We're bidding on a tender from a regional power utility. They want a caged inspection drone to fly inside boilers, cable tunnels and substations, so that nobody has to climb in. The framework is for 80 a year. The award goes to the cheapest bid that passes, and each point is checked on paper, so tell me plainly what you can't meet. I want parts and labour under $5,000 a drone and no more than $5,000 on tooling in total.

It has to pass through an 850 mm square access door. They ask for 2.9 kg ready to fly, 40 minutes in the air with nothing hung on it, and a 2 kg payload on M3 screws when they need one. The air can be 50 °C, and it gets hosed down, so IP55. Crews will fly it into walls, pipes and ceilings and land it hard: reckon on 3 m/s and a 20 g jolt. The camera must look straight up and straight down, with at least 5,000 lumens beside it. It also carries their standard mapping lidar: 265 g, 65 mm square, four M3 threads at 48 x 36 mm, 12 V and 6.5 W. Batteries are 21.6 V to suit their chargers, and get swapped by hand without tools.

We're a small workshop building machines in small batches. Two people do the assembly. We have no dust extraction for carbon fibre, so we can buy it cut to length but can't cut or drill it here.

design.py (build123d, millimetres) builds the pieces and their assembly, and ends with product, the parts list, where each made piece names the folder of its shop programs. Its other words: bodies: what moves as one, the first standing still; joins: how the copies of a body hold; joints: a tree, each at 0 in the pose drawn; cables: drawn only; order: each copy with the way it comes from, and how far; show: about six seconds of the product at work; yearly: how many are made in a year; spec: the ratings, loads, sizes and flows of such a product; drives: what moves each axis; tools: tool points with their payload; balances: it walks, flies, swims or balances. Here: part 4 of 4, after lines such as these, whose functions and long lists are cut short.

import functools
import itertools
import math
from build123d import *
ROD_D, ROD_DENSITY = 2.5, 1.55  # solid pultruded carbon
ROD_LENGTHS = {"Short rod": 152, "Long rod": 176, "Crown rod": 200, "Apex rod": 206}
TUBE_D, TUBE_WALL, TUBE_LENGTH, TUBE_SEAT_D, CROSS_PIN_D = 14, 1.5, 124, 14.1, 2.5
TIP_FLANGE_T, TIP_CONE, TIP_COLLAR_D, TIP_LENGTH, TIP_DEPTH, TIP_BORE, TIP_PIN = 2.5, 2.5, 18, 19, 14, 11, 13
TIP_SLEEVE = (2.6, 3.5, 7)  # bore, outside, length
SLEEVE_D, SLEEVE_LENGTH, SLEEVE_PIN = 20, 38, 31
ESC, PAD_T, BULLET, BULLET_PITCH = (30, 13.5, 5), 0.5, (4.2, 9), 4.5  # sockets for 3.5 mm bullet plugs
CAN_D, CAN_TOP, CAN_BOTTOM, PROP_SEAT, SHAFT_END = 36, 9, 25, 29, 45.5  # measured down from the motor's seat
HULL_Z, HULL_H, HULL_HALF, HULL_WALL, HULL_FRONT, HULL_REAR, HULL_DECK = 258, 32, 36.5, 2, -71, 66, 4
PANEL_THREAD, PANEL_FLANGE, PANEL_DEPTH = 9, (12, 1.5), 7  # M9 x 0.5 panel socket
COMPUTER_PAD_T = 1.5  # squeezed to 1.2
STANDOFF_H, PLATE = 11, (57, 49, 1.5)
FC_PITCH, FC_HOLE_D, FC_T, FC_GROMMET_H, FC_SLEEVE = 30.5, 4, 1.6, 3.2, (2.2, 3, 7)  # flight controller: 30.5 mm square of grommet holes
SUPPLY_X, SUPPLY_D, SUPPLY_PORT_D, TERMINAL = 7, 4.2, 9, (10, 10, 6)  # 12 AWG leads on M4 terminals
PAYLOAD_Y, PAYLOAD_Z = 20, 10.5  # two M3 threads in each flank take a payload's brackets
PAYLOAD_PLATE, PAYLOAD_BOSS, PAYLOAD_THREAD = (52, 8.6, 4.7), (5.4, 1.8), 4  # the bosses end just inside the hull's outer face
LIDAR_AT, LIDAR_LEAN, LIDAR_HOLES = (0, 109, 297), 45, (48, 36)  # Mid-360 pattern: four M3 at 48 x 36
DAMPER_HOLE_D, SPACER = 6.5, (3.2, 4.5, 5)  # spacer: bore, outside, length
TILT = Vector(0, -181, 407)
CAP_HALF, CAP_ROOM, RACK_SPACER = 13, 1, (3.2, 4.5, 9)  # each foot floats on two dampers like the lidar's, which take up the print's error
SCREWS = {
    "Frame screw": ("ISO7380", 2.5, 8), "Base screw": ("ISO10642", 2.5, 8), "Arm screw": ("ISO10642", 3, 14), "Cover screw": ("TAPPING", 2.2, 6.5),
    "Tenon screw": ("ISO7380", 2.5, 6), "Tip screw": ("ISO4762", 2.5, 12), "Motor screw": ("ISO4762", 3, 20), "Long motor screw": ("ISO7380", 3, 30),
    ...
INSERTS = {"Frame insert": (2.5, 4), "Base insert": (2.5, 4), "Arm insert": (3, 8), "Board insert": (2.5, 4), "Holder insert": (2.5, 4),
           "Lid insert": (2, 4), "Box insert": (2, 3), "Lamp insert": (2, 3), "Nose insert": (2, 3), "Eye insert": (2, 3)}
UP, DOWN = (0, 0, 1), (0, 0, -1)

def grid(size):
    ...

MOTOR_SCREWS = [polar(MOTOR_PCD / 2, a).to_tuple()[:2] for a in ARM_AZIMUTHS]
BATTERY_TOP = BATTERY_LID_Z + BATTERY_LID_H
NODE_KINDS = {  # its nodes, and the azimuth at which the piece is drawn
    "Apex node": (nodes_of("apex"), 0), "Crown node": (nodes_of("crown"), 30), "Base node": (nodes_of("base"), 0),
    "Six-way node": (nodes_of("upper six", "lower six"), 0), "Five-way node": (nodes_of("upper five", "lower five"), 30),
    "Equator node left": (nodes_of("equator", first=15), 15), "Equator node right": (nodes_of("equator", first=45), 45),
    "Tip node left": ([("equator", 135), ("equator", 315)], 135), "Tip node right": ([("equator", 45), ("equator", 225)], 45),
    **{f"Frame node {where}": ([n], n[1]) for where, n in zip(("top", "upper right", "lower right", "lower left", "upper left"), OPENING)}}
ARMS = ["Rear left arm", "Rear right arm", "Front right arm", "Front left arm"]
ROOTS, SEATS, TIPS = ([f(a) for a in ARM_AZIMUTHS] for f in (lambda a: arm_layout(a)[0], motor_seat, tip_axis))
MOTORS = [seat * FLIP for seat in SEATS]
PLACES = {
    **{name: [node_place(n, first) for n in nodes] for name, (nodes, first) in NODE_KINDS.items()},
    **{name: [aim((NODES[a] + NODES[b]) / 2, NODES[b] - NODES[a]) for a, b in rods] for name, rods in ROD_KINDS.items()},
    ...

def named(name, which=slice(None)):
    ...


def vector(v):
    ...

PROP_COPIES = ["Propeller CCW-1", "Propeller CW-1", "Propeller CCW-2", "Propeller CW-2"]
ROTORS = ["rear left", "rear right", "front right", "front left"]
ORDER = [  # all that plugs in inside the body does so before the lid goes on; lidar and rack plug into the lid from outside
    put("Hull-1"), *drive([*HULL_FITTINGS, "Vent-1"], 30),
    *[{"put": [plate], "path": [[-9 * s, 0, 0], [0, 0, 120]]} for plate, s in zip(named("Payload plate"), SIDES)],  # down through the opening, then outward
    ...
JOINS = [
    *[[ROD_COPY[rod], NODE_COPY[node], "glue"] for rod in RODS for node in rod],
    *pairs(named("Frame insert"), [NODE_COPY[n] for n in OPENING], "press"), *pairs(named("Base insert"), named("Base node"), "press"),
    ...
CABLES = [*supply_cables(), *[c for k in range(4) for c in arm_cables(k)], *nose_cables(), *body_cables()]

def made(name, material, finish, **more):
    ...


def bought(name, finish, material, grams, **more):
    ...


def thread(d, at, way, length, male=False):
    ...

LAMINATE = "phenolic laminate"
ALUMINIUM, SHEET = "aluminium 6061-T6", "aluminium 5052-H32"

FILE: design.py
NYLON_GREY, ANODISED, ROD_BLACK = "#2e2e30 plastic", "#323234 anodised aluminium", "#202022 plastic"
MOTOR = "brushless outrunner motor 3110, 900 rpm/V, 22 V 300 W continuous, twice that at peak"
LIDAR_UNIT = "dome lidar 360 x 59 deg, 12 V 6.5 W"
SERVO_UNIT = "micro servo 5 V 1 W, 200:1 metal gears, magnetic encoder"
ARM_CONNECTOR = "connector XT30U, board socket and cable plug, 15 A, 30 A peak"
PANEL_CONNECTOR = "sealed push-pull connector M9, 12 poles, keyed, panel socket with nut and elbow plug"
BATTERY_CONNECTOR = "blind-mate battery connector, anti-spark, two 6 mm contacts, 70 A, 150 A for 10 s, and one signal contact"
SPONGE = ["Lid gasket", "Box gasket", "Cover gasket", "Arm grommet", "Lead seal", "Battery pad", "Cell pad"]
PRINTED = [*NODE_KINDS, *ARMS, "Hull", "Rack", "Camera cradle", "Camera nose", "Battery holder", "Battery case", "Battery lid"]
MACHINED = ["Lid", "Side box", "Motor mount", "Arm tube", "Tip fitting", "Lamp sink", "Payload plate"]
PIECES = {}
for entry in [*[made(n, "PA12", NYLON_GREY) for n in PRINTED], *[made(n, ALUMINIUM, ANODISED) for n in MACHINED],
              *[made(n, LAMINATE, NYLON_GREY) for n in ("Base frame", "Chassis plate")], made("Front frame", LAMINATE, "#48484a plastic"),
              *[made(n, SHEET, ANODISED) for n in ("Arm cover", "Lidar leg", "Lidar tray", "Lamp bezel")], made("Pivot pin", "stainless steel 303", "stainless steel"),
              *[made(n, "foam", "black foam") for n in SPONGE], made("Buffer", "rubber EPDM", "black rubber"),
              made("Power board", "FR4", "green plastic"), made("Tab plate", "FR4", "green plastic"), made("Lamp board", "FR4", "black plastic"),
              *[made(n, "copper", "copper") for n in ("Cell link", "End link", "Plus link")]]:
    PIECES.update(entry)

product = {
    "name": "Caged inspection drone",
    "yearly": 80,
    "pieces": {
        **PIECES,
        **{n: bought(f"pultruded carbon rod {ROD_D} mm, solid, cut to {length}", ROD_BLACK, "carbon fibre", round(math.pi / 4 * ROD_D ** 2 * length * ROD_DENSITY / 1000, 2), flexible=True)
           for n, length in ROD_LENGTHS.items()},
        **{n: {"bought": f"{kind} {'' if kind == 'TAPPING' else 'M'}{d}x{length}", "finish": "blackened steel"} for n, (kind, d, length) in SCREWS.items()},
        **{n: {"bought": f"INSERT M{d}x{length}"} for n, (d, length) in INSERTS.items()},
        **{n: bought(f"slotted spring pin ISO 8752 {CROSS_PIN_D} x {length}", "blackened steel", "stainless spring steel 301", 0.45)
           for n, length in (("Sleeve pin", SLEEVE_D), ("Collar pin", TIP_COLLAR_D))},
        **{n: bought("plain spacer {} x {} x {}".format(*size), "aluminium", ALUMINIUM, grams) for n, size, grams in
           (("Tip sleeve", TIP_SLEEVE, 0.1), ("Rack spacer", RACK_SPACER, 0.2), ("Lidar spacer", SPACER, 0.1), ("Controller sleeve", FC_SLEEVE, 0.06))},
        **{n: {"bought": f"ISO7089 M{d}", "finish": "blackened steel"} for n, d in (("Lidar washer", 3), ("Rack washer", 3), ("Tip washer", 2.5), ("Controller washer", 2))},
        "Cable tie": bought("cable tie 2.5 x 100", "black plastic", "PA6", 0.2, flexible=True),
        "Propeller nut": {"bought": "ISO7040 M5", "finish": "blackened steel"}, "Controller nut": {"bought": "ISO10511 M2"},
        "Bearing outer ring": {"bought": "BEARING 683"}, "Bearing inner ring": {"bought": "BEARING 683"},
        "Motor base": bought(MOTOR, ANODISED, ALUMINIUM, 9, threads=[thread(3, (*p, 0), UP, 5) for p in MOTOR_SCREWS]),
        "Motor stator": bought(MOTOR, "#4a2a18 paint", "copper", 37), "Motor bearing": bought(MOTOR, "steel", "bearing steel 100Cr6", 1.5),
        "Motor bell": bought(MOTOR, ANODISED, "steel C45", 27, threads=[thread(5, (0, 0, SHAFT_END), DOWN, 10, male=True)]),
        "Propeller CCW": bought("three-blade propeller 10.5 x 4, anticlockwise", NYLON_GREY, "PA6-GF30", 14),
        "Propeller CW": bought("three-blade propeller 10.5 x 4, clockwise", NYLON_GREY, "PA6-GF30", 14),
        "Speed controller": bought("brushless speed controller 6S 45 A, varnished, with bullet sockets and a 470 uF 35 V hybrid polymer capacitor", "black plastic", "FR4", 11),
        "Arm socket": bought(ARM_CONNECTOR, "#e3b505 plastic", "brass C360", 0.7), "Arm plug": bought(ARM_CONNECTOR, "#e3b505 plastic", "PA6", 0.9),
        "Supply terminal": bought("board terminal M4, 85 A", "tin", "brass C360", 4.5, threads=[thread(4, (0, 0, 0), UP, TERMINAL[2])]),
        "Ring lug": bought("crimp ring lug M4 for 12 AWG", "tin", "copper", 1.2),
        "Panel socket": bought(PANEL_CONNECTOR, "black plastic", "brass C360", 2.5, threads=[thread(PANEL_THREAD, (0, 0, -PANEL_DEPTH), UP, PANEL_DEPTH - 0.5, male=True)]),
        "Socket nut": bought(PANEL_CONNECTOR, "brass", "brass C360", 0.7, threads=[thread(PANEL_THREAD, (0, 0, 0), UP, 2)]),
        "Elbow plug": bought(PANEL_CONNECTOR, "black plastic", "brass C360", 5),
        "Controller pad": bought(f"adhesive thermal pad {PAD_T} mm", "grey rubber", "rubber", 0.5),  # both pads are of filled acrylic elastomer
        "Computer pad": bought(f"adhesive thermal pad {COMPUTER_PAD_T} mm", "grey rubber", "rubber", 9),
        "Computer": bought("computer module on carrier board with storage, 12 V 15 W", "green plastic", "FR4", 75),
        "Flight controller": bought("flight controller 30.5 mm, 5 V 1.5 W", "blue plastic", "FR4", 9),
        "Radio": bought("video and control radio module 2.4 GHz, 5 V 2.5 W", "aluminium", "FR4", 8), "Antenna": bought("stub antenna 2.4 GHz", "black plastic", "ABS", 0.8),
        "Vent": bought("membrane vent 4 mm", "black plastic", "PA6", 0.2),
        "Standoff": bought(f"hexagon standoff M2.5 x {STANDOFF_H}, male and female", "aluminium", ALUMINIUM, 0.6,
                           threads=[thread(2.5, (0, 0, 0), DOWN, 5.6, male=True), thread(2.5, (0, 0, STANDOFF_H), DOWN, 6)]),
        "Lidar": bought(LIDAR_UNIT, "#444446 paint", "aluminium A380", 245, threads=[thread(3, (*p, 0), UP, 5) for p in grid(LIDAR_HOLES)]),
        "Lidar dome": bought(LIDAR_UNIT, "#06355c plastic", "PC", 20),
        "LED strip": bought("potted COB LED strip 15 V 4.9 W, 670 lm, with current limiter", "#f2ec8c plastic", ALUMINIUM, 0.9),
        "Thermal switch": bought("thermal cut-out switch 85 C, normally closed, 5 A, sealed", "white plastic", "PBT-GF30", 0.8),
        "Camera module": bought("4K camera module with sealed lens, 5 V 1.5 W", "#0c0c12 plastic", "PC", 4),
        "Tilt servo": bought(SERVO_UNIT, "black plastic", "PA6-GF30", 4), "Servo output": bought(SERVO_UNIT, "brass", "brass C360", 0.6),
        "Cell": bought("lithium-ion pouch cell 9 x 65 x 103 with solder tabs, 3.6 V 12 Ah 120 A, 2.2 milliohm", "aluminium", "copper", 138),
        "Protection board": bought("battery protection board 6S 120 A with switch, fuse, balancer, thermistor and heat warning", "green plastic", "FR4", 30),
        "Power key": bought("sealed membrane key with status lamp", "black plastic", "PET", 0.2),
        "Battery plug": bought(f"socket of a {BATTERY_CONNECTOR}", "black plastic", "PA6", 10), "Holder plug": bought(f"plug of a {BATTERY_CONNECTOR}", "black plastic", "PA6", 9),
        **{n: bought(f"rubber grommet {size}", "black rubber", "rubber EPDM", 0.2) for n, size in
           (("Supply grommet", "9 x 4"), ("Signal grommet", "4 x 1"), ("Lidar damper", "6.5 x 4.5"), ("Rack damper", "6.5 x 4.5"))},
        "Controller grommet": bought("soft silicone grommet 4 x 3 for flight controllers", "black rubber", "silicone", 0.1)},
    "bodies": {
        "airframe": ["Hull-1"],
        **{f"{where} rotor": [f"Motor bell-{k + 1}", PROP_COPIES[k], f"Propeller nut-{k + 1}"] for k, where in enumerate(ROTORS)},
        "camera": [c for name in ("Camera cradle", "Camera nose", "Camera module", "Nose insert", "Nose screw", "Tilt servo", "Bearing outer ring") for c in named(name)]},
    "joins": JOINS,
    "joints": [
        *[{"name": f"{where} rotor", "type": "hinge", "on": "airframe", "moves": f"{where} rotor", "at": vector(MOTORS[k].position), "axis": [0, 0, 1]} for k, where in enumerate(ROTORS)],
        {"name": "camera tilt", "type": "hinge", "on": "airframe", "moves": "camera", "at": vector(TILT), "axis": [-1, 0, 0], "range": [-90, 90]}],
    "drives": [  # a propeller asks 0.14 N m hovering, 0.22 with the greatest load, 0.40 at 11,000 rpm
        *[{"joint": f"{where} rotor", "by": [f"Motor stator-{k + 1}", f"Motor bell-{k + 1}"], "rated": 0.25, "peak": 0.45, "speed": 66000, "brake": False} for k, where in enumerate(ROTORS)],
        {"joint": "camera tilt", "by": ["Tilt servo-1", "Servo output-1"], "rated": 0.05, "peak": 0.12, "speed": 120, "brake": False}],
    "tools": [{"on": "Hull-1", "at": [0, 0, HULL_Z + PAYLOAD_Z], "payload_kg": 2}],  # between the payload plates' four threads
    "balances": True,
    "cables": CABLES,
    "order": ORDER,
    "show": [{"light": True, "seconds": 0.4}] + [
        {"move": {**{f"{where} rotor": (-1) ** k * turns * 360 for k, where in enumerate(ROTORS)}, "camera tilt": tilt}, "seconds": seconds, "steady": True}
        for turns, tilt, seconds in ((1, 0, 1), (4, 90, 1.4), (9, -90, 2.2), (12, 0, 1.4))],
    "spec": {"size": [None, None, 560], "grams": 2900, "volts": 21.6, "watts": 450, "ip": 55, "run_hours": 0.67,
             "loads": [{"on": "Motor mount-1", "newtons": 23, "way": [0, 0, 1], "at": vector(SEATS[0].position)},  # a rotor's full thrust
                       {"on": "Battery lid-1", "newtons": 190, "way": [0, -1, 0], "at": [0, 0, BATTERY_TOP]},  # in a knock of 20 g: the battery,
                       {"on": "Payload plate-1", "newtons": 100, "way": [0, 0, -1], "at": vector((PLACES["Payload plate"][0] * Pos(PAYLOAD_Y, 0, PAYLOAD_BOSS[1])).position)},  # a quarter of the payload,
                       {"on": "Tip node right-1", "newtons": 570, "way": vector(Plane(TIPS[0]).z_dir), "at": vector(TIPS[0].position)}]},  # and the drone on an arm's tip
}
